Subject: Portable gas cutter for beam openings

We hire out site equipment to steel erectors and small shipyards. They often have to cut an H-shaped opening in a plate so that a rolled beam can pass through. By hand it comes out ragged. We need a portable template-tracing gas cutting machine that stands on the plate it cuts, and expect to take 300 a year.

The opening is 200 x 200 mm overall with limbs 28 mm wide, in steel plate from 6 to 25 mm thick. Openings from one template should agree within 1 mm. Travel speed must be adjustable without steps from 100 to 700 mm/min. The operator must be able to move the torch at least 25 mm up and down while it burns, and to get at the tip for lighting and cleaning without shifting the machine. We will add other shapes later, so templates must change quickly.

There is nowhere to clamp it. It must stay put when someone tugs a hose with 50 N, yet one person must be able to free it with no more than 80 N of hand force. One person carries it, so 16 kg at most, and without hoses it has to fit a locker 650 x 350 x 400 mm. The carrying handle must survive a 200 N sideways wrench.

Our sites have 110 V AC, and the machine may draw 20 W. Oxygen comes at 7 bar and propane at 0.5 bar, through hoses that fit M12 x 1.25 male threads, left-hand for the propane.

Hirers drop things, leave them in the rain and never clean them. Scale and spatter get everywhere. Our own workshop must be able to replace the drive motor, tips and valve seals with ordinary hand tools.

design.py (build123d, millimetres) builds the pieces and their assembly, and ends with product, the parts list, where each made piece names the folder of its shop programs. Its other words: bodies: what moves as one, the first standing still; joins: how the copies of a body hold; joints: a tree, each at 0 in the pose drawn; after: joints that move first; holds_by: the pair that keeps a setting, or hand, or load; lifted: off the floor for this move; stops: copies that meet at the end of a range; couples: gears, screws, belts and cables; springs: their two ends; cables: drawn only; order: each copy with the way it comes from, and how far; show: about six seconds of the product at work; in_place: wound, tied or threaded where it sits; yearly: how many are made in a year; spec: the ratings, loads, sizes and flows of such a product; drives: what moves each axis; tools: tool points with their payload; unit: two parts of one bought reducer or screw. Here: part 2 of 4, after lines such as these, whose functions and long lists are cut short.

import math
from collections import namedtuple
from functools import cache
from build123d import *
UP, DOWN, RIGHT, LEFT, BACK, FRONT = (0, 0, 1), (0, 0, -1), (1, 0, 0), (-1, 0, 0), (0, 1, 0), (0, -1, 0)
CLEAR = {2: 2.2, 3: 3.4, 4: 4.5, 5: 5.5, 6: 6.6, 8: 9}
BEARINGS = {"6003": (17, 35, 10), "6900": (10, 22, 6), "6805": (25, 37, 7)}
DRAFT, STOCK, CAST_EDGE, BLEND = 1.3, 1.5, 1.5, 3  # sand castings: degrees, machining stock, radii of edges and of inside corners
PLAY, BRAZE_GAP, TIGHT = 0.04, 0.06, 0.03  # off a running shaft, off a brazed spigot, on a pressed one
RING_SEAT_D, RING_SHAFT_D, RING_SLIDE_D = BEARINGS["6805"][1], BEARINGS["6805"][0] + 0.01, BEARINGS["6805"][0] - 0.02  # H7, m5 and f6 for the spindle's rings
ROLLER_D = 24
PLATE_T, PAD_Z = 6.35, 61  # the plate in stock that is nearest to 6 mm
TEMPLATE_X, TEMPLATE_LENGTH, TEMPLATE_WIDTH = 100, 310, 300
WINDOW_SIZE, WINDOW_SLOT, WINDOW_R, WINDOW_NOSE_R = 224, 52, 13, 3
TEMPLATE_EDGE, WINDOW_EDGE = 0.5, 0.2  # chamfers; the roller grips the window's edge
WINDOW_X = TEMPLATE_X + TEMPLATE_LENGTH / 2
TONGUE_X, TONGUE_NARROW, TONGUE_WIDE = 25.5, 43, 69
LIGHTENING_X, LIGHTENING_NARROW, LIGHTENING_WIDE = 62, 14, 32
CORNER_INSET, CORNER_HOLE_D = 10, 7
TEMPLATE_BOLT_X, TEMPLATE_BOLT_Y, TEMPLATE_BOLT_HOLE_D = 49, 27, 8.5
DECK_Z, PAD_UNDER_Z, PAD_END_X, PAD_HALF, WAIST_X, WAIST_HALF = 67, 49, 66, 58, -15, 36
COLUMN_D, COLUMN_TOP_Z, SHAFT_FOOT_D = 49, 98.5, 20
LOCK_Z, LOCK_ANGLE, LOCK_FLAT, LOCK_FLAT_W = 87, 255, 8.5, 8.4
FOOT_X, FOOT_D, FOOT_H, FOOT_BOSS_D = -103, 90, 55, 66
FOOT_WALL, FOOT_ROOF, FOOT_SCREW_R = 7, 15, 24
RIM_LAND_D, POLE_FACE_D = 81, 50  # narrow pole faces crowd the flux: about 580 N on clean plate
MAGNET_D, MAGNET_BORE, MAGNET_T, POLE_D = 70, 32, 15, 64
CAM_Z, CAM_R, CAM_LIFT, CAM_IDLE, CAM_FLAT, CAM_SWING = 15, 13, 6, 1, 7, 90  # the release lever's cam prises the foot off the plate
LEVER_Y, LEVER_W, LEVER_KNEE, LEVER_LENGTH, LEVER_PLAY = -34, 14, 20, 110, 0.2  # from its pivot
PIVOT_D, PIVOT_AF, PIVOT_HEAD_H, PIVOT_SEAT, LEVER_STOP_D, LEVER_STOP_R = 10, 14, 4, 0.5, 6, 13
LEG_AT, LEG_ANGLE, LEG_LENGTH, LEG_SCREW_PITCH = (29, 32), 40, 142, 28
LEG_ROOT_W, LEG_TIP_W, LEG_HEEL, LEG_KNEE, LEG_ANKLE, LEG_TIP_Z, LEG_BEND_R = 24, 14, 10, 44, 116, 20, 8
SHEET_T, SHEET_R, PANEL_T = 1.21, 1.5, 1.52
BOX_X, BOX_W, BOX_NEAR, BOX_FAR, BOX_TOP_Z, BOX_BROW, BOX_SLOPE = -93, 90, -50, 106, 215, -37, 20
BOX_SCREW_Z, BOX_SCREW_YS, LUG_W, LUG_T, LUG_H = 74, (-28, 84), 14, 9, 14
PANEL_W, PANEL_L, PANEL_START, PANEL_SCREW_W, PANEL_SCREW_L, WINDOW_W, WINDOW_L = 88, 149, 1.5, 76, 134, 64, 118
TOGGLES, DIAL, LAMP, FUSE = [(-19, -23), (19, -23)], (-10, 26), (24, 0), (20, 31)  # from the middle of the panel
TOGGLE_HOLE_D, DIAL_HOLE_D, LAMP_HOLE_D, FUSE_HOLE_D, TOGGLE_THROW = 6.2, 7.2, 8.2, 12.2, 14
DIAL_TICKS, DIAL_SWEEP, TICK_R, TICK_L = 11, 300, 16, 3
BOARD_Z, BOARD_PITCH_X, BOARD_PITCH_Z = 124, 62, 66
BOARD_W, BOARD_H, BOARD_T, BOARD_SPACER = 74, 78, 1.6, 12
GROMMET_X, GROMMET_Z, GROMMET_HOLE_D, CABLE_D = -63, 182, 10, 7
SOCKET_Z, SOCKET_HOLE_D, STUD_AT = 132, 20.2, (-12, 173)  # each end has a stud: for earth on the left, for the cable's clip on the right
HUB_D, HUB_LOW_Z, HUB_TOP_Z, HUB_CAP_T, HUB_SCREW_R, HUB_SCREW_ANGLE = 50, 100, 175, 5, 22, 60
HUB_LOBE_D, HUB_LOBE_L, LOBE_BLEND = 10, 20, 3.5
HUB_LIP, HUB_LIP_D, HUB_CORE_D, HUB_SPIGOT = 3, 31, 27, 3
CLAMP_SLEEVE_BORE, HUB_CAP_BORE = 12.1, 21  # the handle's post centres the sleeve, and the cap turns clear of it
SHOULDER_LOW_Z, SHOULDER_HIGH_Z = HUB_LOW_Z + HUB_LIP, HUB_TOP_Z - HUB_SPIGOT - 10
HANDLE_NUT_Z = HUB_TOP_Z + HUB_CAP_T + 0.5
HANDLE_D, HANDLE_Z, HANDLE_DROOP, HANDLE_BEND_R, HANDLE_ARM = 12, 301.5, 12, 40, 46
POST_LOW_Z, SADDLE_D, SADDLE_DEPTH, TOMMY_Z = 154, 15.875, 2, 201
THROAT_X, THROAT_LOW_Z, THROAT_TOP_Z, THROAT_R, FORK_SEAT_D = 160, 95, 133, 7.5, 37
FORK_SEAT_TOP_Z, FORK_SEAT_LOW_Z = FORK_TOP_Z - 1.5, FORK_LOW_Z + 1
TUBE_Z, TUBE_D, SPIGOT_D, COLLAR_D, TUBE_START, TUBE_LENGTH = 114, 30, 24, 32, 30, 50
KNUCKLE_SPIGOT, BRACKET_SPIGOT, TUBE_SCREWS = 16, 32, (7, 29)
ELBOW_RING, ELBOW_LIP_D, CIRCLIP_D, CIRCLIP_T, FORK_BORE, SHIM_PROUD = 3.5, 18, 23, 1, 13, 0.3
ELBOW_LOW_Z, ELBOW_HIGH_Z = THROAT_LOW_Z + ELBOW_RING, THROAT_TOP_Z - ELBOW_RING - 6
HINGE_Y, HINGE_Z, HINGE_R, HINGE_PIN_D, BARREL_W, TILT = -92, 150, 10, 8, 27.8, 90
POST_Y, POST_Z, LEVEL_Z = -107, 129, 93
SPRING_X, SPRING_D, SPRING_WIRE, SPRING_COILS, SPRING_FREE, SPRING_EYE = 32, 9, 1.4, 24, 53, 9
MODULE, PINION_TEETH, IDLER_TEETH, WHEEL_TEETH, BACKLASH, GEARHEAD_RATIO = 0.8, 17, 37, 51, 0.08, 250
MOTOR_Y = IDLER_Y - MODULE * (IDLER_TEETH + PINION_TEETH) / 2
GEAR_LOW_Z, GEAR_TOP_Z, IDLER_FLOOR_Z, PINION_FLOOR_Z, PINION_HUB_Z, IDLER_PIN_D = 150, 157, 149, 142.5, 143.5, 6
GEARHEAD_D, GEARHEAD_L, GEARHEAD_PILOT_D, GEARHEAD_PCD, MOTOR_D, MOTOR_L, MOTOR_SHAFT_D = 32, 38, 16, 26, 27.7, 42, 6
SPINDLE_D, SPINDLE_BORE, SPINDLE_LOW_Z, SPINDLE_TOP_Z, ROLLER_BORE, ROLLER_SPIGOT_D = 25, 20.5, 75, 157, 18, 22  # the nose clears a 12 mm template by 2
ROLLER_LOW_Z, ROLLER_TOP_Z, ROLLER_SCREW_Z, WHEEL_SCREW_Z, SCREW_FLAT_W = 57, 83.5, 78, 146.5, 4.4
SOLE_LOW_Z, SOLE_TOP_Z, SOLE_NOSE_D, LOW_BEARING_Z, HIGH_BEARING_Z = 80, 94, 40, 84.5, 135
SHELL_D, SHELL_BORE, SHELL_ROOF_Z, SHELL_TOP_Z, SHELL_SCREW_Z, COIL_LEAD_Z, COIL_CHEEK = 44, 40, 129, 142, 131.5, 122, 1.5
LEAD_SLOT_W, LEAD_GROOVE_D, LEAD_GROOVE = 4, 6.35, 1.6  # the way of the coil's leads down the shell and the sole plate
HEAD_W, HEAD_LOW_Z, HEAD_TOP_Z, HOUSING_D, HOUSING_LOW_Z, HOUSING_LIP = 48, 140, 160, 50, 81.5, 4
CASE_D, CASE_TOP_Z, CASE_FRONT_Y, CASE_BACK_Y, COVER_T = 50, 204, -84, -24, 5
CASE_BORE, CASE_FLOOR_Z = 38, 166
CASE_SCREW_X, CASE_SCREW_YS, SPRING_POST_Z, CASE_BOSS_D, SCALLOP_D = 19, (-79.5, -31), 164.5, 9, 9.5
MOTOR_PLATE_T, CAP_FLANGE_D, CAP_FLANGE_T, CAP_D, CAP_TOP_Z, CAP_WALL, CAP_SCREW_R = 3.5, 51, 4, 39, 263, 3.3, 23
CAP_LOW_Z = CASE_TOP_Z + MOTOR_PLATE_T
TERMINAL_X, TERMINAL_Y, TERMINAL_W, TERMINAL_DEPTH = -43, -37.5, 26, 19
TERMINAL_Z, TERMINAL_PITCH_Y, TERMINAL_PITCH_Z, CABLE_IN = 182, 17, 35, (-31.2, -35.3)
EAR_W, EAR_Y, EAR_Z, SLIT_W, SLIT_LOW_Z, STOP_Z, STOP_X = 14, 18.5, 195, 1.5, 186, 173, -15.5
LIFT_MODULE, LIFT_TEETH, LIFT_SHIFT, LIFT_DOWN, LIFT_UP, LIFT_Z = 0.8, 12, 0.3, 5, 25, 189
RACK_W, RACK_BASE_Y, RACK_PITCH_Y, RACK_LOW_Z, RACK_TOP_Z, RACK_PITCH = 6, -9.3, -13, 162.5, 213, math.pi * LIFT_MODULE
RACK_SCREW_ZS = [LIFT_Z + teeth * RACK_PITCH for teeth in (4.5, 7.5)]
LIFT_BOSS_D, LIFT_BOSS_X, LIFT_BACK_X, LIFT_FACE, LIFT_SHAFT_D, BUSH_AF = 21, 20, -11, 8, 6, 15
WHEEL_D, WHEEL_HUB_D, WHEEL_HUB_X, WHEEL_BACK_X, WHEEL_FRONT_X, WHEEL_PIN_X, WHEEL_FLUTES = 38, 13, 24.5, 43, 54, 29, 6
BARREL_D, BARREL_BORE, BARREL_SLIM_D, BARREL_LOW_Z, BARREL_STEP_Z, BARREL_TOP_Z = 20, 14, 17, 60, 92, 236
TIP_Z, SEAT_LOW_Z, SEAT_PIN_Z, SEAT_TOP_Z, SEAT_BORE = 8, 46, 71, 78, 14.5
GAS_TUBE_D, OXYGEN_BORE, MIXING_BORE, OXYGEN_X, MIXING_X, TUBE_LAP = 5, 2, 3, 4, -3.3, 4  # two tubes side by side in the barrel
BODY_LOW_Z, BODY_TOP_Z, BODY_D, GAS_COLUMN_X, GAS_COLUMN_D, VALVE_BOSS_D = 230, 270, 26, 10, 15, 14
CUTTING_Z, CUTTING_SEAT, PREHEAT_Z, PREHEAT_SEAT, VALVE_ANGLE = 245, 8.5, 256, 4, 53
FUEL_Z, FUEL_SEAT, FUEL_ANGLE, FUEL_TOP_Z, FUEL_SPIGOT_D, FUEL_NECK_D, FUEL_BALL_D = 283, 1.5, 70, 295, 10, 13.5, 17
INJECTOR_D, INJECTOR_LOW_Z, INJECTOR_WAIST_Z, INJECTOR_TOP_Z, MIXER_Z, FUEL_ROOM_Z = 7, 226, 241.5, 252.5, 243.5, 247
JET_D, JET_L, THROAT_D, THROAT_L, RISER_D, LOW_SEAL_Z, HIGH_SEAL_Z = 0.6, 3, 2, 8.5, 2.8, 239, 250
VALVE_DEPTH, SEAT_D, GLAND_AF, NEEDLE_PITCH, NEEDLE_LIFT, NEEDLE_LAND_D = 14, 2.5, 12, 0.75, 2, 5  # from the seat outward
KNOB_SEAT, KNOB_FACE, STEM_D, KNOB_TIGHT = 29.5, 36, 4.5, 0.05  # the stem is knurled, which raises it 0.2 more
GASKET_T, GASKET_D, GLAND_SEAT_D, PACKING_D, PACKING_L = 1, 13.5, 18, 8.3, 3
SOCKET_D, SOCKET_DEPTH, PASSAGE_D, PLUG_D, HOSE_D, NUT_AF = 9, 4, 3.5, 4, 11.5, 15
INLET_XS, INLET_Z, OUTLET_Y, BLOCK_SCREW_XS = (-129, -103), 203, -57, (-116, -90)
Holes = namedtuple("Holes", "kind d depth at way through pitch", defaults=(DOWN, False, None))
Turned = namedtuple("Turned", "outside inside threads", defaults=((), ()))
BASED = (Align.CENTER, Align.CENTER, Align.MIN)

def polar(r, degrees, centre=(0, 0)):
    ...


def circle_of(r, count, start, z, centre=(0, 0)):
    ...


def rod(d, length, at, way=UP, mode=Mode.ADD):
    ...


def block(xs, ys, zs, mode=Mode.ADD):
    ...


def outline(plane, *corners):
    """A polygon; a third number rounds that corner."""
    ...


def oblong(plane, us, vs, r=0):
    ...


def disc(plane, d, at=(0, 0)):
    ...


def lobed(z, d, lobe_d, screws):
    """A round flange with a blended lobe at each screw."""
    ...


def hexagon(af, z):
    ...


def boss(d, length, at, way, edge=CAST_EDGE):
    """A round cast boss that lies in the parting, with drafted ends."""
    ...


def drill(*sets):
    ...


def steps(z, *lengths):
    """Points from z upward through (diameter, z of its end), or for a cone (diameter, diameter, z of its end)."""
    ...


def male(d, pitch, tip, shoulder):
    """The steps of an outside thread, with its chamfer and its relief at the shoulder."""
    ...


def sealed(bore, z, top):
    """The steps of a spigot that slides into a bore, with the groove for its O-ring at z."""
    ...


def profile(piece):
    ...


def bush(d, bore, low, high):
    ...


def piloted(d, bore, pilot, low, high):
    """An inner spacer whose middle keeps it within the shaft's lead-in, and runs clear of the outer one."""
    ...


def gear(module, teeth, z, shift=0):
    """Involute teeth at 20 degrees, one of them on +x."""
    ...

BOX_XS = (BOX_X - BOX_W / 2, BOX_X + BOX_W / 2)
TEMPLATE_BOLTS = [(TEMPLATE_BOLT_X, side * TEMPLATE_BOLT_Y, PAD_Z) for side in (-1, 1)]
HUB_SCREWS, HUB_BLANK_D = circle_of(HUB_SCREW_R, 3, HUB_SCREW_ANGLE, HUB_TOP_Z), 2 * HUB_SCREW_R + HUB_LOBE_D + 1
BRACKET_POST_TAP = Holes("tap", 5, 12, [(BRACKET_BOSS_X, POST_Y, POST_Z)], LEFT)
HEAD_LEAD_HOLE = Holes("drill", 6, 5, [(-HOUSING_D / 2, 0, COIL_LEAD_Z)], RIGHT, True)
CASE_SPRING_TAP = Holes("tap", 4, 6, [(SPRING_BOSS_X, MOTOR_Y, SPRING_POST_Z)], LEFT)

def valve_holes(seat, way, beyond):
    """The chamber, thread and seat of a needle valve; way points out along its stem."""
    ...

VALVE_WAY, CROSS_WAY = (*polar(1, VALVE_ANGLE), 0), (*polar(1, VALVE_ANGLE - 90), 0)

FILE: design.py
OXYGEN_AT, FUEL_AT, MIXING_AT = (GAS_COLUMN_X, 0), (-GAS_COLUMN_X, 0), (MIXING_X, 0)
CUTTING_VALVE, PREHEAT_VALVE = (CUTTING_SEAT, 0, CUTTING_Z), (*polar(PREHEAT_SEAT, VALVE_ANGLE, MIXING_AT), PREHEAT_Z)
PREHEAT_NECK = ((4, -9, 15.4, 17), (0, -11, 16.5, 17.8), (-5, -7, 11, 11.5))  # sections at y: left, right and height; 2 mm of wall round the chamber
CROSS_LENGTH = (GAS_COLUMN_X - MIXING_X) * math.sin(math.radians(VALVE_ANGLE))
CROSS_MOUTH, FUEL_MOUTH = (*polar(GAS_COLUMN_D / 2, VALVE_ANGLE - 90, OXYGEN_AT), PREHEAT_Z), (1 - GAS_COLUMN_X - GAS_COLUMN_D / 2, 0, MIXER_Z)
BODY_CUTTING_HOLES, BODY_PREHEAT_HOLES = valve_holes(CUTTING_VALVE, RIGHT, CUTTING_SEAT - OXYGEN_X), valve_holes(PREHEAT_VALVE, VALVE_WAY, PREHEAT_SEAT)
BODY_CROSS_HOLES = [Holes("flat", PLUG_D, 4, [CROSS_MOUTH], tuple(-Vector(CROSS_WAY))),
                    Holes("drill", 3, CROSS_LENGTH + GAS_COLUMN_D / 2 - 2, [CROSS_MOUTH], tuple(-Vector(CROSS_WAY)))]
BODY_FUEL_HOLES = [Holes("flat", PLUG_D, 5, [(FUEL_MOUTH[0] - 1, 0, MIXER_Z)], RIGHT), Holes("drill", 2.5, MIXING_X - 2 - FUEL_MOUTH[0], [FUEL_MOUTH], RIGHT)]
BODY_LOW_HOLES = [Holes("flat", BARREL_D + 0.1, BARREL_TOP_Z - BODY_LOW_Z, [(0, 0, BODY_LOW_Z)], UP)] + [
    Holes(kind, d, top - low, [(x, 0, low)], UP) for kind, d, x, low, top in (
        ("seal", GAS_TUBE_D, OXYGEN_X, BARREL_TOP_Z, INJECTOR_WAIST_Z + 0.5), ("drill", RISER_D, OXYGEN_X, INJECTOR_WAIST_Z, CUTTING_Z + 1.5),
        ("seal", INJECTOR_D, MIXING_X, BARREL_TOP_Z, FUEL_ROOM_Z - 1.5), ("seal", GAS_TUBE_D, MIXING_X, FUEL_ROOM_Z - 0.2, INJECTOR_TOP_Z + 0.5),
        ("drill", RISER_D, MIXING_X, INJECTOR_TOP_Z, PREHEAT_Z + 1.5))]
BODY_TOP_HOLES = [Holes("flat", SOCKET_D, SOCKET_DEPTH, [(*OXYGEN_AT, BODY_TOP_Z)]),
                  Holes("drill", PASSAGE_D, BODY_TOP_Z - CUTTING_Z - 3.5, [(*OXYGEN_AT, BODY_TOP_Z)]),
                  Holes("flat", FUEL_SPIGOT_D, SOCKET_DEPTH, [(*FUEL_AT, BODY_TOP_Z)]), Holes("drill", 3, BODY_TOP_Z - MIXER_Z + 0.5, [(*FUEL_AT, BODY_TOP_Z)])]


@cache
def valve_body_forging():
    wide, low = 2 * GAS_COLUMN_X + GAS_COLUMN_D, BODY_LOW_Z - STOCK - 0.5
    end = Vector(PREHEAT_VALVE) + Vector(VALVE_WAY) * (VALVE_DEPTH + 1)
    with BuildPart() as body:
        for z, length, width in ((low - 0.5, BODY_D, BODY_D - 0.5), (BARREL_TOP_Z + 1.5, BODY_D + 4, BODY_D - 1.5), (CUTTING_Z + 2, wide - 0.6, GAS_COLUMN_D + 1),
                                 (PREHEAT_Z + 3, wide - 1, GAS_COLUMN_D - 2), (PREHEAT_Z + 5, wide - 8, 4)):
            with BuildSketch(Plane.XY.offset(z)):
                SlotOverall(length, width)
        loft(ruled=True)
        for at in (OXYGEN_AT, FUEL_AT):
            add(boss(GAS_COLUMN_D, BODY_TOP_Z + STOCK - CUTTING_Z, (*at, CUTTING_Z), UP, 1))
        add(boss(VALVE_BOSS_D, VALVE_DEPTH + 1, CUTTING_VALVE, RIGHT, 1))
        with BuildSketch(Plane(end, x_dir=CROSS_WAY, z_dir=VALVE_WAY)):
            Circle(VALVE_BOSS_D / 2)
        for y, left, right, tall in PREHEAT_NECK:
            with BuildSketch(Plane(((left + right) / 2, y, PREHEAT_Z), x_dir=RIGHT, z_dir=BACK)):
                Ellipse((right - left) / 2, tall / 2)
        loft(ruled=True)
        extrude(outline(Plane.YZ, (0, low), (BODY_D, low + 1.5), (BODY_D, low - 1), (-BODY_D, low - 1), (-BODY_D, low + 1.5)), BODY_D, both=True, mode=Mode.SUBTRACT)
    return body.part


def make_valve_body():
    with BuildPart() as body:
        add(valve_body_forging())
        block((-30, 30), (-30, 40), (BODY_LOW_Z, BODY_TOP_Z), Mode.INTERSECT)
        for holes in (BODY_CUTTING_HOLES, BODY_PREHEAT_HOLES):
            rod(GLAND_SEAT_D, 3, holes[0].at[0], -Vector(holes[0].way), Mode.SUBTRACT)
        drill(*BODY_LOW_HOLES, *BODY_TOP_HOLES, *BODY_CUTTING_HOLES, *BODY_PREHEAT_HOLES, *BODY_CROSS_HOLES, *BODY_FUEL_HOLES)
    return body.part


FUEL_VALVE = (FUEL_SEAT, 0, FUEL_Z)
FUEL_IN_X, FUEL_OUT_X = 3, -2
FUEL_VALVE_HOLES = valve_holes(FUEL_VALVE, RIGHT, FUEL_SEAT - FUEL_OUT_X)
FUEL_TOP_HOLES = [Holes("flat", SOCKET_D, SOCKET_DEPTH + 1, [(0, 0, FUEL_TOP_Z)]), Holes("drill", 2.5, 4, [(FUEL_IN_X, 0, FUEL_TOP_Z - SOCKET_DEPTH - 1)])]
FUEL_LOW_HOLES = [Holes("flat", 7, 2, [(0, 0, BODY_TOP_Z - SOCKET_DEPTH)], UP),
                  Holes("drill", 2.8, FUEL_Z + 1.5 - BODY_TOP_Z + SOCKET_DEPTH - 2, [(FUEL_OUT_X, 0, BODY_TOP_Z - SOCKET_DEPTH + 2)], UP)]


@cache
def fuel_valve_forging():
    low = BODY_TOP_Z - SOCKET_DEPTH - STOCK
    with BuildPart() as valve:
        add(boss(FUEL_NECK_D, FUEL_TOP_Z + STOCK - low, (0, 0, low), UP, 1))
        with Locations((0, 0, FUEL_Z)):
            Sphere(FUEL_BALL_D / 2)
        add(boss(VALVE_BOSS_D, VALVE_DEPTH + 1, FUEL_VALVE, RIGHT, 1))
    return valve.part


def make_fuel_valve():
    with BuildPart() as valve:
        add(fuel_valve_forging())
        block((-10, FUEL_SEAT + VALVE_DEPTH), (-10, 10), (BODY_TOP_Z, FUEL_TOP_Z), Mode.INTERSECT)
        rod(FUEL_SPIGOT_D - BRAZE_GAP, SOCKET_DEPTH, (0, 0, BODY_TOP_Z), DOWN)
        drill(*FUEL_VALVE_HOLES, *FUEL_TOP_HOLES, *FUEL_LOW_HOLES)
    return valve.part


# ---------------------------------------------------------------- template, legs and control box

def mirrored(half):
    return half + [(c[0], -c[1], *c[2:]) for c in half[::-1]]


def make_template():
    end, side = TEMPLATE_X + TEMPLATE_LENGTH, TEMPLATE_WIDTH / 2
    near, far, reach, slot = WINDOW_X - WINDOW_SIZE / 2, WINDOW_X + WINDOW_SIZE / 2, WINDOW_SIZE / 2, WINDOW_SLOT
    with BuildPart() as template:
        extrude(outline(Plane.XY, *mirrored([(TONGUE_X, TONGUE_NARROW, 2), (TEMPLATE_X, TONGUE_WIDE, 4), (TEMPLATE_X, side, 2), (end, side, 2)])), PLATE_T)
        extrude(outline(Plane.XY, *mirrored([(near, reach, WINDOW_R), (near + slot, reach, WINDOW_R), (near + slot, slot / 2, WINDOW_NOSE_R),
            (far - slot, slot / 2, WINDOW_NOSE_R), (far - slot, reach, WINDOW_R), (far, reach, WINDOW_R)])), PLATE_T, mode=Mode.SUBTRACT)
        extrude(outline(Plane.XY, *mirrored([(LIGHTENING_X, LIGHTENING_NARROW, 3), (TEMPLATE_X, LIGHTENING_WIDE, 1)])), PLATE_T, mode=Mode.SUBTRACT)
        with Locations((WINDOW_X, 0)), GridLocations(TEMPLATE_LENGTH - 2 * CORNER_INSET, TEMPLATE_WIDTH - 2 * CORNER_INSET, 2, 2):
            Hole(CORNER_HOLE_D / 2)
        with Locations(*[p[:2] for p in TEMPLATE_BOLTS]):
            Hole(TEMPLATE_BOLT_HOLE_D / 2)
        in_window = lambda e: max(abs(e.center().X - WINDOW_X), abs(e.center().Y)) < WINDOW_SIZE / 2 + 1
        for inside, broken in ((True, WINDOW_EDGE), (False, TEMPLATE_EDGE)):
            chamfer([e for e in template.faces().filter_by(Axis.Z).edges() if in_window(e) == inside], broken)
    return template.part


LEG_DROP = PAD_UNDER_Z - LEG_TIP_Z
LEG_SLOPE = math.degrees(math.atan2(LEG_DROP, LEG_ANKLE - LEG_KNEE))
LEG_HOLES = Holes("drill", CLEAR[6], PLATE_T, [(0, 0, 0), (LEG_SCREW_PITCH, 0, 0)], DOWN, True)
LEG_TAP = Holes("tap", 6, PLATE_T, [(LEG_LENGTH, 0, -LEG_DROP)], DOWN, True)
LEG_TAPER = (LEG_KNEE + 8, LEG_ANKLE - 10)


def make_leg():
    end, shift, outer = LEG_LENGTH + LEG_TIP_W / 2, PLATE_T * math.tan(math.radians(LEG_SLOPE / 2)), LEG_BEND_R + PLATE_T
    slope = Plane((LEG_KNEE, 0, 0), x_dir=(LEG_ANKLE - LEG_KNEE, 0, -LEG_DROP), z_dir=(LEG_DROP, 0, LEG_ANKLE - LEG_KNEE))
    with BuildPart() as leg:
        extrude(outline(Plane.XZ, (-LEG_HEEL, 0), (LEG_KNEE, 0, outer), (LEG_ANKLE, -LEG_DROP, LEG_BEND_R), (end, -LEG_DROP), (end, -LEG_DROP - PLATE_T),
                        (LEG_ANKLE - shift, -LEG_DROP - PLATE_T, outer), (LEG_KNEE - shift, -PLATE_T, LEG_BEND_R), (-LEG_HEEL, -PLATE_T)), LEG_ROOT_W / 2, both=True)
        for side in (-1, 1):
            extrude(outline(slope, (LEG_TAPER[0] - LEG_KNEE, side * LEG_ROOT_W / 2), (LEG_TAPER[1] - LEG_KNEE, side * LEG_TIP_W / 2), (end, side * LEG_TIP_W / 2),
                            (end, side * LEG_ROOT_W / 2)), 30, both=True, mode=Mode.SUBTRACT)
        fillet([e for e in leg.edges().filter_by(Axis.Z) if not -LEG_HEEL + 1 < e.center().X < end - 1], 4)
        drill(LEG_HOLES, LEG_TAP)
    return leg.part


SLOPE_WAY = (0, *polar(1, -BOX_SLOPE))
SLOPE_UP = (0, *polar(1, 90 - BOX_SLOPE))
BOX_FAR_Z = BOX_TOP_Z - (BOX_FAR - BOX_BROW) * math.tan(math.radians(BOX_SLOPE))
PANEL = Plane(Vector(BOX_X, BOX_BROW, BOX_TOP_Z) + Vector(SLOPE_WAY) * (PANEL_START + PANEL_L / 2), x_dir=RIGHT, z_dir=SLOPE_UP)
PANEL_SCREWS = [(a * PANEL_SCREW_W / 2, b * PANEL_SCREW_L / 2) for a in (-1, 1) for b in (-1, 1)]
BOARD_SCREWS = [(BOX_X + a * BOARD_PITCH_X / 2, BOARD_Z + b * BOARD_PITCH_Z / 2) for a in (-1, 1) for b in (-1, 1)]
CLINCH_HOLE_D = {3: 4.2, 4: 5.4}


def box_side(inset, low):
    """The box seen from its end, inset from its outside; its corners share their centres."""
    r, drop = SHEET_R + SHEET_T - inset, inset / math.cos(math.radians(BOX_SLOPE))
    return [(BOX_NEAR + inset, low), (BOX_NEAR + inset, BOX_TOP_Z - inset, r), (BOX_BROW - inset * math.tan(math.radians(BOX_SLOPE / 2)), BOX_TOP_Z - inset, r),
            (BOX_FAR - inset, BOX_FAR_Z + inset * math.tan(math.radians(BOX_SLOPE)) - drop, r), (BOX_FAR - inset, low)]


BOX_NEAR_HOLES = [*[(CLEAR[4], p) for p in BOARD_SCREWS], (GROMMET_HOLE_D, (GROMMET_X, GROMMET_Z)), *[(CLINCH_HOLE_D[4], (x, INLET_Z)) for x in BLOCK_SCREW_XS]]
BOX_FAR_HOLES = [(SOCKET_HOLE_D, (BOX_X, SOCKET_Z))]


def make_box_wrap():
    with BuildPart() as wrap:
        extrude(outline(Plane.YZ.offset(BOX_XS[0]), *box_side(0, DECK_Z), *box_side(SHEET_T, DECK_Z)[::-1]), BOX_W)
        extrude(oblong(PANEL, (-WINDOW_W / 2, WINDOW_W / 2), (-WINDOW_L / 2, WINDOW_L / 2), 5), 3, both=True, mode=Mode.SUBTRACT)
        for at in PANEL_SCREWS:
            extrude(disc(PANEL, CLINCH_HOLE_D[3], at), 2, both=True, mode=Mode.SUBTRACT)
        for y, holes in ((BOX_NEAR, BOX_NEAR_HOLES), (BOX_FAR - SHEET_T, BOX_FAR_HOLES)):
            for d, (x, z) in holes:
                rod(d, SHEET_T, (x, y, z), BACK, Mode.SUBTRACT)
    return wrap.part


def make_box_end():
    with BuildPart() as end:
        extrude(outline(Plane.XY, *box_side(SHEET_T, DECK_Z)), SHEET_T)
        with Locations(*[(y, BOX_SCREW_Z) for y in BOX_SCREW_YS]):
            Hole(CLEAR[4] / 2)
        with Locations(STUD_AT):
            Hole(4 / 2)
    return end.part


TICK_ANGLES = [-90 - DIAL_SWEEP / 2 + DIAL_SWEEP * k / (DIAL_TICKS - 1) for k in range(DIAL_TICKS)]


def make_panel():
    with BuildPart() as panel:
        extrude(oblong(Plane.XY, (-PANEL_W / 2, PANEL_W / 2), (-PANEL_L / 2, PANEL_L / 2), 3), PANEL_T)
        for d, places in ((CLEAR[3], PANEL_SCREWS), (TOGGLE_HOLE_D, TOGGLES), (DIAL_HOLE_D, [DIAL]), (LAMP_HOLE_D, [LAMP]), (FUSE_HOLE_D, [FUSE])):
            with Locations(*places):
                Hole(d / 2)
        with Locations((*DIAL, PANEL_T)), PolarLocations(TICK_R + TICK_L / 2, DIAL_TICKS, TICK_ANGLES[0], DIAL_SWEEP, endpoint=True):
            Box(TICK_L, 0.15, 0.6, mode=Mode.SUBTRACT)
    return panel.part


def make_terminal_cover():
    with BuildPart() as cover:
        extrude(oblong(Plane.XY, (-TERMINAL_W / 2 + 0.5, TERMINAL_W / 2 - 0.5), (-21.5, 21.5), 2), PANEL_T)
        with GridLocations(TERMINAL_PITCH_Y, TERMINAL_PITCH_Z, 2, 2):
            Hole(CLEAR[3] / 2)
    return cover.part


def make_control_board():
    with BuildPart() as board:
        Box(BOARD_W, BOARD_H, BOARD_T, align=BASED)
        with GridLocations(BOARD_PITCH_X, BOARD_PITCH_Z, 2, 2):
            Hole(2.15)
    return board.part


# ---------------------------------------------------------------- foot, shoulder, handle and elbow

FOOT_ROOM_Z = FOOT_H - FOOT_ROOF
POLE_T = FOOT_ROOM_Z - 2 * MAGNET_T
FOOT = Turned(steps(0, (FOOT_D - 3, FOOT_D, 1.5), (FOOT_D, FOOT_H)),
              steps(0, (RIM_LAND_D, FOOT_D - 2 * FOOT_WALL, 2.5), (FOOT_D - 2 * FOOT_WALL, FOOT_ROOM_Z), (8, FOOT_H)), [(False, 8, 1.25, FOOT_H, FOOT_ROOM_Z)])
FOOT_TAPS = Holes("tap", 6, 9.6, circle_of(FOOT_SCREW_R, 3, 0, FOOT_H))
FOOT_PIVOT_SEAT = Holes("flat", PIVOT_D + 1, PIVOT_SEAT, [(-FOOT_D / 2, 0, CAM_Z)], RIGHT)
FOOT_PIVOT_TAP = Holes("tap", 6, FOOT_WALL, [(PIVOT_SEAT - FOOT_D / 2, 0, CAM_Z)], RIGHT, True)
FOOT_STOP_HOLE = Holes("ream", LEVER_STOP_D, FOOT_WALL + 0.5, [(-FOOT_D / 2, 0, CAM_Z + LEVER_STOP_R)], RIGHT, True)
PIVOT_L = PLATE_T + 2 * LEVER_PLAY  # z = 0 lies on the foot's outside
LEVER_PIVOT = Turned(steps(-FOOT_WALL - 1, *male(6, 1, -FOOT_WALL - 1, -PIVOT_SEAT), (PIVOT_D, PIVOT_L), (16.2, PIVOT_L + PIVOT_HEAD_H - 0.6),
                           (16.2, PIVOT_AF, PIVOT_L + PIVOT_HEAD_H)), (), [(True, 6, 1, -FOOT_WALL - 1, -PIVOT_SEAT - 1.6)])
POLE = Turned(steps(0.2, (POLE_FACE_D, POLE_D, 4), (POLE_D, POLE_T), (MAGNET_BORE - 0.5, POLE_T + 3)),
              steps(0.2, (18, 1.2), (18, CLEAR[8], 5.7), (CLEAR[8], POLE_T + 3)))
SHAFT_TOP_Z = SHOULDER_HIGH_Z + 9.5
SHOULDER_SHAFT = Turned(steps(PAD_UNDER_Z + 2, (SHAFT_FOOT_D - 0.02, COLUMN_TOP_Z), (22.5, SHOULDER_LOW_Z), (17, SHAFT_TOP_Z - 1.5), (17, 15.5, SHAFT_TOP_Z)),
                        steps(PAD_UNDER_Z + 2, (0, POST_LOW_Z - 8.1), (0, 10.3, POST_LOW_Z - 5), (10.3, POST_LOW_Z - 1), (12, SHAFT_TOP_Z)),
                        [(False, 12, 1.75, SHAFT_TOP_Z, POST_LOW_Z - 1)])
SHOULDER_INNER_SPACER = piloted(22, 17.5, 29.5, SHOULDER_LOW_Z + 10, SHOULDER_HIGH_Z)
SHOULDER_OUTER_SPACER = bush(34.9, 31, SHOULDER_LOW_Z + 10, SHOULDER_HIGH_Z)
CLAMP_SLEEVE = bush(20, CLAMP_SLEEVE_BORE, SHOULDER_HIGH_Z + 10, HANDLE_NUT_Z)
HUB_CAP = Turned(steps(HUB_TOP_Z - HUB_SPIGOT, (35 - PLAY, HUB_TOP_Z), (HUB_BLANK_D, HUB_TOP_Z + HUB_CAP_T)),
                 steps(HUB_TOP_Z - HUB_SPIGOT, (30, HUB_TOP_Z), (HUB_CAP_BORE, HUB_TOP_Z + HUB_CAP_T)))
HUB_CAP_HOLES = Holes("drill", CLEAR[3], HUB_CAP_T, [(x, y, z + HUB_CAP_T) for x, y, z in HUB_SCREWS], DOWN, True)
SADDLE_Z = HANDLE_Z - HANDLE_D / 2 - 0.3
HANDLE_END = polar(HANDLE_ARM, -HANDLE_DROOP, polar(HANDLE_BEND_R, 90 - HANDLE_DROOP, (0, -HANDLE_BEND_R)))
POST_THREAD_Z = HANDLE_NUT_Z + 12
HANDLE_POST = Turned(steps(POST_LOW_Z, (9.6, HANDLE_D, POST_LOW_Z + 1.2), (HANDLE_D, SADDLE_Z + SADDLE_DEPTH)), (), [(True, 12, 1.75, POST_LOW_Z, POST_THREAD_Z)])
TOMMY_HOLE = Holes("drill", 3, HANDLE_D, [(0, -HANDLE_D / 2, TOMMY_Z)], BACK, True)
# The bare knuckle goes into the fork with 1 mm a side. The pin's shoulder and the shim then reach its inner rings through the lugs.
ELBOW_WASHER_Z = FORK_SEAT_TOP_Z + SHIM_PROUD
ELBOW_NUT_Z, PIN_NECK_Z = ELBOW_WASHER_Z + 2, FORK_SEAT_TOP_Z - 0.5
PIN_D, PIN_HEAD_AF, PIN_HEAD_H = BEARINGS["6900"][0] - 0.01, 17, 3.5
ELBOW_PIN = Turned(steps(FORK_SEAT_LOW_Z - PIN_HEAD_H, (PIN_HEAD_AF, 19.7, FORK_SEAT_LOW_Z - PIN_HEAD_H + 0.8), (19.7, FORK_SEAT_LOW_Z),
                         (FORK_BORE + TIGHT, THROAT_LOW_Z + 0.5), (FORK_BORE + TIGHT, FORK_BORE - 0.3, ELBOW_LOW_Z), (PIN_D, PIN_NECK_Z - 2), (PIN_D, 8.4, PIN_NECK_Z),
                         *male(8, 1.25, ELBOW_NUT_Z + 8, PIN_NECK_Z)), (), [(True, 8, 1.25, ELBOW_NUT_Z + 8, PIN_NECK_Z + 2)])
ELBOW_SHIM = bush(FORK_BORE - 0.03, BEARINGS["6900"][0], ELBOW_HIGH_Z + 6, ELBOW_WASHER_Z)
ELBOW_INNER_SPACER = piloted(13.5, 10.1, 18, ELBOW_LOW_Z + 6, ELBOW_HIGH_Z)
ELBOW_OUTER_SPACER = bush(21.9, 19, ELBOW_LOW_Z + 6, ELBOW_HIGH_Z)
ARM_TUBE = bush(TUBE_D, SPIGOT_D, 0, TUBE_LENGTH)
TUBE_HOLES = Holes("drill", 4.1, 4, [(TUBE_D / 2, 0, z) for z in TUBE_SCREWS], LEFT, True)

HINGE_PIN = bush(HINGE_PIN_D - PLAY, 0, -HEAD_W / 2, HEAD_W / 2)


def make_foot():
    with BuildPart() as foot:
        revolve(profile(FOOT))
        drill(FOOT_TAPS, FOOT_PIVOT_SEAT, FOOT_PIVOT_TAP, FOOT_STOP_HOLE)
    return foot.part


def make_release_lever():
    """Upright, its cam hangs clear of the plate. Swung back, it goes past centre and stands on its flat."""
    low, nose, inner = CAM_IDLE - CAM_Z, CAM_Z + CAM_LIFT, LEVER_Y + LEVER_W
    with BuildPart() as lever:
        extrude(outline(Plane.XY, (nose, low, CAM_R), (nose, CAM_FLAT + 1, 3), (CAM_FLAT, LEVER_KNEE + 2, 10), (inner, LEVER_KNEE + 10, 10),
                        (inner, LEVER_LENGTH, 6), (LEVER_Y, LEVER_LENGTH, 6), (LEVER_Y, LEVER_KNEE, 20), (low, low, 10)), PLATE_T)
        Hole((PIVOT_D + LEVER_PLAY) / 2)
        with BuildSketch():
            with BuildLine(mode=Mode.PRIVATE):
                track = CenterArc((0, 0), LEVER_STOP_R, 90, CAM_SWING)
            SlotArc(track, LEVER_STOP_D + 2 * LEVER_PLAY)
        extrude(amount=PLATE_T, mode=Mode.SUBTRACT)
    return lever.part


def make_lever_pivot():
    with BuildPart() as pivot:
        revolve(profile(LEVER_PIVOT))
        extrude(hexagon(PIVOT_AF, 0), 20, both=True, mode=Mode.INTERSECT)
    return pivot.part


def make_pole_disc():
    with BuildPart() as pole:
        revolve(profile(POLE))
    return pole.part


def make_shoulder_shaft():
    with BuildPart() as shaft:
        revolve(profile(SHOULDER_SHAFT))
        block((LOCK_FLAT, SHAFT_FOOT_D), (-10, 10), (LOCK_Z - LOCK_FLAT_W / 2, LOCK_Z + LOCK_FLAT_W / 2), Mode.SUBTRACT)
    return shaft.part


def make_shoulder_inner_spacer():
    with BuildPart() as spacer:
        revolve(profile(SHOULDER_INNER_SPACER))
    return spacer.part


def make_shoulder_outer_spacer():
    with BuildPart() as spacer:
        revolve(profile(SHOULDER_OUTER_SPACER))
    return spacer.part


def make_clamp_sleeve():
    with BuildPart() as sleeve:
        revolve(profile(CLAMP_SLEEVE))
    return sleeve.part


def make_hub_cap():
    with BuildPart() as cap:
        revolve(profile(HUB_CAP))
        extrude(lobed(HUB_TOP_Z, HUB_D, HUB_LOBE_D, HUB_SCREWS), 2 * HUB_CAP_T, both=True, mode=Mode.INTERSECT)
        drill(HUB_CAP_HOLES)
    return cap.part


def make_handle_post():
    with BuildPart() as post:
        revolve(profile(HANDLE_POST))
        rod(SADDLE_D, 2 * HANDLE_D, (0, -HANDLE_D, SADDLE_Z + SADDLE_D / 2), BACK, Mode.SUBTRACT)
        drill(TOMMY_HOLE)
    return post.part


def make_handle_bar():
    with BuildPart() as bar:
        with BuildLine(Plane.YZ) as path:
            FilletPolyline(HANDLE_END, (0, HANDLE_BEND_R / math.cos(math.radians(HANDLE_DROOP)) - HANDLE_BEND_R), (-HANDLE_END[0], HANDLE_END[1]),
                           radius=HANDLE_BEND_R)
        with BuildSketch(Plane((0, *HANDLE_END), z_dir=(0, *polar(1, -HANDLE_DROOP)))):
            Circle(HANDLE_D / 2)
        sweep(path=path.line)
        chamfer(bar.faces().filter_by(GeomType.PLANE).edges(), 1)
    return bar.part


def make_elbow_pin():
    with BuildPart() as pin:
        revolve(profile(ELBOW_PIN))
        extrude(hexagon(PIN_HEAD_AF, 0), 200, mode=Mode.INTERSECT)
    return pin.part


def make_elbow_shim():
    with BuildPart() as shim:
        revolve(profile(ELBOW_SHIM))
    return shim.part


def make_elbow_inner_spacer():
    with BuildPart() as spacer:
        revolve(profile(ELBOW_INNER_SPACER))
    return spacer.part


def make_elbow_outer_spacer():
    with BuildPart() as spacer:
        revolve(profile(ELBOW_OUTER_SPACER))
    return spacer.part


def make_arm_tube():
    with BuildPart() as tube:
        revolve(profile(ARM_TUBE))
        drill(TUBE_HOLES)
    return tube.part


def make_hinge_pin():
    with BuildPart() as pin:
        revolve(profile(HINGE_PIN))
    return pin.part


SPRING_LOW, SPRING_HIGH = Vector(SPRING_X, POST_Y, POST_Z), Vector(SPRING_X, MOTOR_Y, SPRING_POST_Z)
SPRING_WAY = (SPRING_HIGH - SPRING_LOW).normalized()
SPRING_HOOKS = [post / 2 + SPRING_WIRE for post in (BRACKET_POST_TAP.d, CASE_SPRING_TAP.d)]  # from the middle of each post to its hook's end
SPRING_FITTED = round((SPRING_HIGH - SPRING_LOW).length + sum(SPRING_HOOKS), 1)


def make_head_spring():
    with BuildPart() as spring:
        with Locations((0, 0, SPRING_FITTED / 2)):
            Cylinder(SPRING_D / 2, SPRING_FITTED - 2 * SPRING_EYE)
            Hole(SPRING_D / 2 - SPRING_WIRE)
        for z, inward in ((0, 1), (SPRING_FITTED, -1)):
            with BuildSketch(Plane.XZ), Locations((0, z + inward * SPRING_EYE)):
                SlotOverall(2 * SPRING_EYE, SPRING_D - 0.2, rotation=90)
                SlotOverall(2 * (SPRING_EYE - SPRING_WIRE), SPRING_D - 0.2 - 2 * SPRING_WIRE, rotation=90, mode=Mode.SUBTRACT)
            extrude(amount=SPRING_WIRE / 2, both=True)
    return spring.part


# ---------------------------------------------------------------- roller drive and magnet

tip_d = lambda teeth, module=MODULE, shift=0: round(module * (teeth + 2 + 2 * shift), 2)
SPINDLE = Turned(steps(SPINDLE_LOW_Z, (30, SOLE_LOW_Z + 0.5), (36, LOW_BEARING_Z - 1.5), (28, LOW_BEARING_Z), (RING_SHAFT_D, LOW_BEARING_Z + 8),
                       (RING_SLIDE_D, SPINDLE_TOP_Z)),
                 steps(SPINDLE_LOW_Z, (ROLLER_SPIGOT_D, ROLLER_TOP_Z + 0.5), (SPINDLE_BORE, SPINDLE_TOP_Z)))
SPINDLE_TAP = Holes("tap", 4, 6, [(15, 0, ROLLER_SCREW_Z)], LEFT, True)
ROLLER = Turned(steps(ROLLER_LOW_Z, (ROLLER_D, SPINDLE_LOW_Z), (ROLLER_SPIGOT_D - 0.1, ROLLER_TOP_Z)), steps(ROLLER_LOW_Z, (ROLLER_BORE, ROLLER_TOP_Z)))
ROLLER_FLAT, SPINDLE_FLAT = ROLLER_SPIGOT_D / 2 - 0.6, SPINDLE_D / 2 - 0.6
SOLE_PLATE = Turned(steps(SOLE_LOW_Z, (SOLE_NOSE_D, HOUSING_LOW_Z + HOUSING_LIP), (SHELL_D - 0.02, SOLE_TOP_Z)),
                    steps(SOLE_LOW_Z, (RING_SEAT_D, LOW_BEARING_Z + 7), (33, SOLE_TOP_Z)))
MAGNET_SHELL = Turned(steps(SOLE_TOP_Z, (SHELL_D - 0.02, SHELL_TOP_Z)),
                      steps(SOLE_TOP_Z, (SHELL_BORE, SHELL_ROOF_Z), (SPINDLE_D + 0.6, HIGH_BEARING_Z - 1), (33, HIGH_BEARING_Z), (RING_SEAT_D, SHELL_TOP_Z)))
SHELL_TAP = Holes("tap", 3, 6, [(-SHELL_D / 2, 0, SHELL_SCREW_Z)], RIGHT)
SHELL_LEAD_HOLE = Holes("drill", HEAD_LEAD_HOLE.d, 2.4, [(-SHELL_D / 2, 0, COIL_LEAD_Z)], RIGHT, True)
LEAD_GROOVE_X = LEAD_GROOVE - (SHELL_D + LEAD_GROOVE_D) / 2
COIL_BORE, COIL_CORE_D, COIL_D = 25.8, 28, 38
COIL_FORMER = Turned(steps(SOLE_TOP_Z, (SHELL_BORE - 0.2, SOLE_TOP_Z + COIL_CHEEK), (COIL_CORE_D, SHELL_ROOF_Z - COIL_CHEEK), (SHELL_BORE - 0.2, SHELL_ROOF_Z)),
                     steps(SOLE_TOP_Z, (COIL_BORE, SHELL_ROOF_Z)))
SPINDLE_GEAR = Turned(steps(SHELL_TOP_Z, (28, SHELL_TOP_Z + 1), (34, GEAR_LOW_Z), (tip_d(WHEEL_TEETH), GEAR_TOP_Z)),
                      steps(SHELL_TOP_Z, (RING_SLIDE_D + PLAY, GEAR_TOP_Z)))
SPINDLE_GEAR_TAP = Holes("tap", 4, 6.5, [(17, 0, WHEEL_SCREW_Z)], LEFT, True)
IDLER = Turned(steps(IDLER_FLOOR_Z + 0.1, (11, GEAR_LOW_Z), (tip_d(IDLER_TEETH), GEAR_TOP_Z)), steps(IDLER_FLOOR_Z + 0.1, (8, GEAR_TOP_Z)))
IDLER_PIN = Turned(steps(IDLER_FLOOR_Z - 9, (IDLER_PIN_D - 0.5, IDLER_PIN_D + TIGHT, IDLER_FLOOR_Z - 8), (IDLER_PIN_D + TIGHT, IDLER_FLOOR_Z),
                         (8 - PLAY, GEAR_TOP_Z + 0.2), (11, GEAR_TOP_Z + 2)))
DRIVE_PINION = Turned(steps(PINION_HUB_Z, (11.5, GEAR_LOW_Z - 0.5), (tip_d(PINION_TEETH), GEAR_TOP_Z + 0.5)), steps(PINION_HUB_Z, (MOTOR_SHAFT_D, GEAR_TOP_Z + 0.5)))
PINION_TAP = Holes("tap", 3, 4.5, [(5.75, 0, PINION_HUB_Z + 3)], LEFT, True)
PLATE_BLANK_D, PLATE_SPIGOT = 2 * CAP_SCREW_R + CASE_BOSS_D + 1, 3
MOTOR_PLATE = Turned(steps(CASE_TOP_Z - PLATE_SPIGOT, (CASE_BORE - 0.1, CASE_TOP_Z), (PLATE_BLANK_D, CAP_LOW_Z)),
                     steps(CASE_TOP_Z - PLATE_SPIGOT, (GEARHEAD_D + 0.4, CASE_TOP_Z + 0.5), (MOTOR_D + 0.3, CAP_LOW_Z)))
MOTOR_PLATE_HOLES = Holes("drill", CLEAR[3], MOTOR_PLATE_T, circle_of(CAP_SCREW_R, 3, 90, CAP_LOW_Z), DOWN, True)
WIRE_NOTCH = (4.5, 17.5)


def make_spindle():
    with BuildPart() as spindle:
        revolve(profile(SPINDLE))
        block((SPINDLE_FLAT, SPINDLE_D), (-10, 10), (WHEEL_SCREW_Z - SCREW_FLAT_W / 2, WHEEL_SCREW_Z + SCREW_FLAT_W / 2), Mode.SUBTRACT)
        drill(SPINDLE_TAP)
    return spindle.part


def make_roller():
    with BuildPart() as roller:
        revolve(profile(ROLLER))
        block((ROLLER_FLAT, ROLLER_D), (-10, 10), (ROLLER_SCREW_Z - SCREW_FLAT_W / 2, ROLLER_SCREW_Z + SCREW_FLAT_W / 2), Mode.SUBTRACT)
    return roller.part


def make_sole_plate():
    with BuildPart() as sole:
        revolve(profile(SOLE_PLATE))
        with Locations((LEAD_GROOVE_X, 0, SOLE_TOP_Z)):
            Hole(LEAD_GROOVE_D / 2)
    return sole.part


def make_magnet_shell():
    with BuildPart() as shell:
        revolve(profile(MAGNET_SHELL))
        drill(SHELL_TAP, SHELL_LEAD_HOLE)
        block((-SHELL_D, 0), (-LEAD_SLOT_W / 2, LEAD_SLOT_W / 2), (SOLE_TOP_Z, COIL_LEAD_Z), Mode.SUBTRACT)
    return shell.part


def make_coil_former():
    with BuildPart() as former:
        revolve(profile(COIL_FORMER))
    return former.part


def tooth_gaps(teeth, low, high, module=MODULE, shift=0):
    ring = Face(Wire.make_circle(tip_d(teeth, module, shift) / 2 + 1, Plane.XY.offset(low)), [gear(module, teeth, low, shift).outer_wire()])
    return Solid.extrude(ring, (0, 0, high - low))


def make_spindle_gear():
    with BuildPart() as wheel:
        revolve(profile(SPINDLE_GEAR))
        drill(SPINDLE_GEAR_TAP)
        add(tooth_gaps(WHEEL_TEETH, GEAR_LOW_Z, GEAR_TOP_Z), mode=Mode.SUBTRACT)
    return wheel.part


def make_idler():
    with BuildPart() as idler:
        revolve(profile(IDLER))
        add(tooth_gaps(IDLER_TEETH, GEAR_LOW_Z, GEAR_TOP_Z), mode=Mode.SUBTRACT)
    return idler.part


def make_idler_pin():
    with BuildPart() as pin:
        revolve(profile(IDLER_PIN))
    return pin.part


def make_drive_pinion():
    with BuildPart() as pinion:
        revolve(profile(DRIVE_PINION))
        add(tooth_gaps(PINION_TEETH, GEAR_LOW_Z - 0.5, GEAR_TOP_Z + 0.5), mode=Mode.SUBTRACT)
        drill(PINION_TAP)
    return pinion.part


def make_motor_plate():
    with BuildPart() as plate:
        revolve(profile(MOTOR_PLATE))
        extrude(lobed(CASE_TOP_Z, CAP_FLANGE_D, CASE_BOSS_D, MOTOR_PLATE_HOLES.at), 2 * MOTOR_PLATE_T, both=True, mode=Mode.INTERSECT)
        extrude(oblong(Plane.XY.offset(CASE_TOP_Z - PLATE_SPIGOT), (-WIRE_NOTCH[1], -8), (-WIRE_NOTCH[0] / 2, WIRE_NOTCH[0] / 2), 2), 10, mode=Mode.SUBTRACT)
        drill(MOTOR_PLATE_HOLES)
    return plate.part


# ---------------------------------------------------------------- torch lift; z of the turned pieces runs along the handwheel's shaft

LIFT_PINION = Turned(steps(LIFT_BACK_X + 0.5, (LIFT_SHAFT_D - PLAY, -LIFT_FACE / 2), (tip_d(LIFT_TEETH, LIFT_MODULE, LIFT_SHIFT), LIFT_FACE / 2),
                           (LIFT_SHAFT_D - PLAY, WHEEL_PIN_X + 6)))
LIFT_PIN_HOLE = Holes("ream", 2, WHEEL_HUB_D, [(WHEEL_HUB_D / 2, 0, WHEEL_PIN_X)], LEFT, True)
LIFT_BUSH = Turned(steps(LIFT_FACE / 2 + 0.2, (12.6, LIFT_BOSS_X - 9), *male(14, 1, LIFT_BOSS_X - 9, LIFT_BOSS_X), (17.4, LIFT_BOSS_X + 3.3),
                         (17.4, BUSH_AF, LIFT_BOSS_X + 4)),
                   steps(LIFT_FACE / 2 + 0.2, (LIFT_SHAFT_D, LIFT_BOSS_X + 4)), [(True, 14, 1, LIFT_BOSS_X - 9, LIFT_BOSS_X - 1.6)])
HANDWHEEL = Turned(steps(WHEEL_HUB_X, (WHEEL_HUB_D, WHEEL_BACK_X), (WHEEL_D - 2, WHEEL_D, WHEEL_BACK_X + 1), (WHEEL_D, WHEEL_FRONT_X - 1.5),
                         (WHEEL_D, WHEEL_D - 3, WHEEL_FRONT_X)),
                   steps(WHEEL_HUB_X, (LIFT_SHAFT_D, WHEEL_PIN_X + 7), (LIFT_SHAFT_D - 0.2, WHEEL_PIN_X + 8), (LIFT_SHAFT_D - 0.2, 0, WHEEL_PIN_X + 9.74),
                         (0, WHEEL_FRONT_X)))
FLUTE_D, FLUTE_DEPTH = 11.113, 1.6
FLUTE_R = WHEEL_D / 2 - FLUTE_DEPTH + FLUTE_D / 2
RACK_GAPS = [z for k in range(-20, 20) if RACK_LOW_Z - 1 < (z := LIFT_Z + k * RACK_PITCH) < RACK_TOP_Z - 1]
RACK_COUNTERBORES = Holes("flat", 4, 2, [(0, RACK_PITCH_Y - LIFT_MODULE, z) for z in RACK_SCREW_ZS], BACK)  # above the pinion's reach
RACK_HOLES = Holes("drill", CLEAR[2], RACK_BASE_Y - RACK_PITCH_Y + LIFT_MODULE, RACK_COUNTERBORES.at, BACK, True)


def make_lift_pinion():
    with BuildPart() as pinion:
        revolve(profile(LIFT_PINION))
        add(tooth_gaps(LIFT_TEETH, -LIFT_FACE / 2, LIFT_FACE / 2, LIFT_MODULE, LIFT_SHIFT), mode=Mode.SUBTRACT)
        rod(LIFT_PIN_HOLE.d, LIFT_PIN_HOLE.depth, LIFT_PIN_HOLE.at[0], LEFT, Mode.SUBTRACT)
    return pinion.part


def make_lift_bush():
    with BuildPart() as nut:
        revolve(profile(LIFT_BUSH))
        extrude(hexagon(BUSH_AF, 0), 40, mode=Mode.INTERSECT)
    return nut.part


def make_handwheel():
    with BuildPart() as wheel:
        revolve(profile(HANDWHEEL))
        with PolarLocations(FLUTE_R, WHEEL_FLUTES):
            Hole(FLUTE_D / 2)
        rod(LIFT_PIN_HOLE.d, LIFT_PIN_HOLE.depth, LIFT_PIN_HOLE.at[0], LEFT, Mode.SUBTRACT)
    return wheel.part


def make_rack():
    tip, root, flank = RACK_PITCH_Y - LIFT_MODULE, RACK_PITCH_Y + 1.25 * LIFT_MODULE, math.tan(math.radians(20))
    half = lambda y: (RACK_PITCH / 2 + BACKLASH) / 2 + (RACK_PITCH_Y - y) * flank
    teeth = [(y, z + side * half(y)) for z in RACK_GAPS for y, side in ((tip, -1), (root, -1), (root, 1), (tip, 1))]
    with BuildPart() as rack:
        block((-RACK_W / 2, RACK_W / 2), (tip, RACK_BASE_Y), (RACK_LOW_Z, RACK_TOP_Z))
        extrude(outline(Plane.YZ, (tip - 1, teeth[0][1]), *teeth, (tip - 1, teeth[-1][1])), RACK_W, both=True, mode=Mode.SUBTRACT)
        drill(RACK_COUNTERBORES, RACK_HOLES)
    return rack.part


# ---------------------------------------------------------------- torch

# The barrel is a sleeve and holds no gas. Tip seat, tubes and injector are brazed in the open, and plug into the valve body on O-rings.
BARREL = Turned(steps(BARREL_LOW_Z, (BARREL_SLIM_D, BARREL_STEP_Z - 2), (BARREL_SLIM_D, BARREL_D, BARREL_STEP_Z), (BARREL_D, BARREL_TOP_Z)),
                steps(BARREL_LOW_Z, (SEAT_BORE, SEAT_TOP_Z + 1), (BARREL_BORE, BARREL_TOP_Z)))
STOP_SLOT = (STOP_Z - LIFT_UP, STOP_Z + LIFT_DOWN)
STOP_SLOT_W, STOP_SLOT_X = 4.1, 1 - BARREL_BORE / 2  # right through the wall, so that the stop screw cannot bottom
BARREL_RACK_TAPS = Holes("tap", 2, 2.5, [(0, RACK_BASE_Y, z) for z in RACK_SCREW_ZS], BACK, True)
SEAT_PIN_HOLE = Holes("drill", 2, BARREL_SLIM_D, [(0, -BARREL_SLIM_D / 2, SEAT_PIN_Z)], BACK, True)
SEAT_COLLAR_Z, LEDGE_Z, TIP_TOP_Z, TUBE_LOW_Z = SEAT_LOW_Z + 7, SEAT_LOW_Z + 8.5, SEAT_LOW_Z + 11.5, SEAT_TOP_Z - TUBE_LAP
TIP_SEAT = Turned(steps(SEAT_LOW_Z, *male(14, 1, SEAT_LOW_Z, SEAT_COLLAR_Z), (BARREL_SLIM_D, BARREL_LOW_Z), (SEAT_BORE - PLAY, SEAT_TOP_Z)),
                  steps(SEAT_LOW_Z, (11, 9.3, LEDGE_Z), (5.6, 4.6, TIP_TOP_Z), (4.6, TIP_TOP_Z + 1), (0, SEAT_TOP_Z)),
                  [(True, 14, 1, SEAT_LOW_Z, SEAT_COLLAR_Z - 1.6)])
OXYGEN_FOOT_D = GAS_TUBE_D - 1
SEAT_SOCKETS = [Holes("drill", d, TUBE_LAP, [(x, 0, SEAT_TOP_Z)]) for d, x in ((OXYGEN_FOOT_D, OXYGEN_X), (GAS_TUBE_D + 0.1, MIXING_X))]
SEAT_PORTS = [Holes("drill", d, TUBE_LOW_Z - z + 0.7, [(x, 0, TUBE_LOW_Z)], tuple(Vector(DOWN).rotate(Axis.Y, lean)))
              for d, x, z, lean in ((OXYGEN_BORE, OXYGEN_X, TIP_TOP_Z + 1, 12), (2.5, MIXING_X, LEDGE_Z, 4.6))]
TIP_FLANGE_Z, TIP_NUT_LOW_Z = SEAT_LOW_Z - 3, SEAT_LOW_Z - 9
TIP_NUT = Turned(steps(TIP_NUT_LOW_Z, (14, 17, TIP_NUT_LOW_Z + 1.5), (17, SEAT_LOW_Z + 6)),
                 steps(TIP_NUT_LOW_Z, (10.4, TIP_FLANGE_Z), (14.2, SEAT_LOW_Z - 1), (14, SEAT_LOW_Z + 6)), [(False, 14, 1, SEAT_LOW_Z + 6, SEAT_LOW_Z - 1)])
TIP_NUT_FLATS, TIP_NUT_FLAT_L = 15, 5
OXYGEN_TUBE = Turned(steps(TUBE_LOW_Z, (OXYGEN_FOOT_D - BRAZE_GAP, SEAT_TOP_Z + 1), (GAS_TUBE_D, BARREL_TOP_Z - 2), *sealed(GAS_TUBE_D, LOW_SEAL_Z, INJECTOR_WAIST_Z)),
                     steps(TUBE_LOW_Z, (OXYGEN_BORE, INJECTOR_WAIST_Z)))
MIXING_TUBE = (TUBE_LOW_Z, INJECTOR_LOW_Z + TUBE_LAP)
# Preheat oxygen blows through the jet, a twentieth of the tip's outlets, and at any opening sucks fuel from the waist into throat and diffuser.
JET_Z = MIXER_Z + 1
drill_point = lambda d, bore: 0.3 * (d - bore)
INJECTOR_DRILLS = ((GAS_TUBE_D + 0.1, MIXING_TUBE[1]), (MIXING_BORE, JET_Z - THROAT_L - 3), (2.5, JET_Z - THROAT_L), (THROAT_D, JET_Z), (JET_D, JET_Z + JET_L))
DIFFUSER = [step for (d, z), (bore, _) in zip(INJECTOR_DRILLS, INJECTOR_DRILLS[1:]) for step in ((d, z), (d, bore, z + drill_point(d, bore)))]
JET_INLET = (1.5, JET_Z + JET_L + drill_point(1.5, JET_D))
INJECTOR = Turned(steps(INJECTOR_LOW_Z, *sealed(INJECTOR_D, LOW_SEAL_Z, INJECTOR_WAIST_Z), *sealed(GAS_TUBE_D, HIGH_SEAL_Z, INJECTOR_TOP_Z)),
                  steps(INJECTOR_LOW_Z, *DIFFUSER, INJECTOR_DRILLS[-1], (JET_D, *JET_INLET), (JET_INLET[0], INJECTOR_TOP_Z)))
INJECTOR_PORT = Holes("drill", 1.5, GAS_TUBE_D, [(-GAS_TUBE_D / 2, 0, MIXER_Z)], RIGHT, True)
PLUG = bush(PLUG_D - BRAZE_GAP, 0, -4, -0.2)

GLAND_THREAD, GLAND_NECK, GLAND_TOP, NEEDLE_THREAD = VALVE_DEPTH - 5.5, VALVE_DEPTH + 5, VALVE_DEPTH + 10, (6, 13)
GLAND_RELIEF = VALVE_DEPTH - 0.8
GLAND = Turned(steps(GLAND_THREAD, (8.6, 10, GLAND_THREAD + 0.7), (10, GLAND_RELIEF), (8.6, GLAND_RELIEF + 1), (10, VALVE_DEPTH + GASKET_T),
                     (13.9, GLAND_NECK - 0.6), (13.9, GLAND_AF, GLAND_NECK), *male(9, 0.75, GLAND_TOP, GLAND_NECK)),
               steps(GLAND_THREAD, (6, NEEDLE_THREAD[1] + NEEDLE_LIFT), (5.3, NEEDLE_THREAD[1] + NEEDLE_LIFT + 1.3),
                     (5.3, NEEDLE_LAND_D, NEEDLE_THREAD[1] + NEEDLE_LIFT + 1.39), (NEEDLE_LAND_D, GLAND_TOP)),
               [(True, 10, 1, GLAND_THREAD, GLAND_RELIEF), (False, 6, NEEDLE_PITCH, GLAND_THREAD, NEEDLE_THREAD[1] + NEEDLE_LIFT),
                (True, 9, 0.75, GLAND_TOP, GLAND_NECK + 1.2)])
# The packing slips over the stem loose; its nut is then drawn up until the knob takes 50 N mm, and has 1 mm left to take up.
PACKING_TOP = GLAND_TOP + PACKING_L
PACKING_NUT = Turned(steps(GLAND_NECK + 1, (GLAND_AF, 13.9, GLAND_NECK + 1.6), (13.9, PACKING_TOP + 0.5), (13.9, GLAND_AF - 1, PACKING_TOP + 1.5)),
                     steps(GLAND_NECK + 1, (9, PACKING_TOP - 1.2), (PACKING_D, PACKING_TOP), (NEEDLE_LAND_D + 0.1, PACKING_TOP + 1.5)),
                     [(False, 9, 0.75, GLAND_NECK + 1, PACKING_TOP - 1.2)])
STEM_END = KNOB_FACE + 3.5
NEEDLE_TIP = -1.3  # a 60 degree cone that shuts on the seat at z = 0
NEEDLE = Turned(steps(NEEDLE_TIP, (SEAT_D - 1.5, SEAT_D + 1.5, -NEEDLE_TIP), (4, NEEDLE_THREAD[0]), (5, 6, NEEDLE_THREAD[0] + 0.5), (6, NEEDLE_THREAD[1] - 0.5),
                      (6, NEEDLE_LAND_D - 0.06, NEEDLE_THREAD[1]), (NEEDLE_LAND_D - 0.06, KNOB_SEAT), (STEM_D, KNOB_FACE - 1), (2.3, KNOB_FACE),
                      (3, STEM_END - 0.35), (3, 2.3, STEM_END)), (),
                [(True, 6, NEEDLE_PITCH, NEEDLE_THREAD[1], NEEDLE_THREAD[0]), (True, 3, 0.5, STEM_END, KNOB_FACE)])

# Hose unions M12 x 1.25 (GB/T 5107) with a 60 degree cone, left-hand for fuel; z = 0 is the face of the body that they stand on.
UNION_TOP, CONE_D, TAIL_FLANGE_Z = 11, 8.4, 12
cone_z = lambda d, top, mouth: top - (mouth - d) / 2 / math.tan(math.radians(30))
left_hand = lambda piece: piece._replace(threads=[(outside, d, -pitch if d == 12 else pitch, *ends) for outside, d, pitch, *ends in piece.threads])
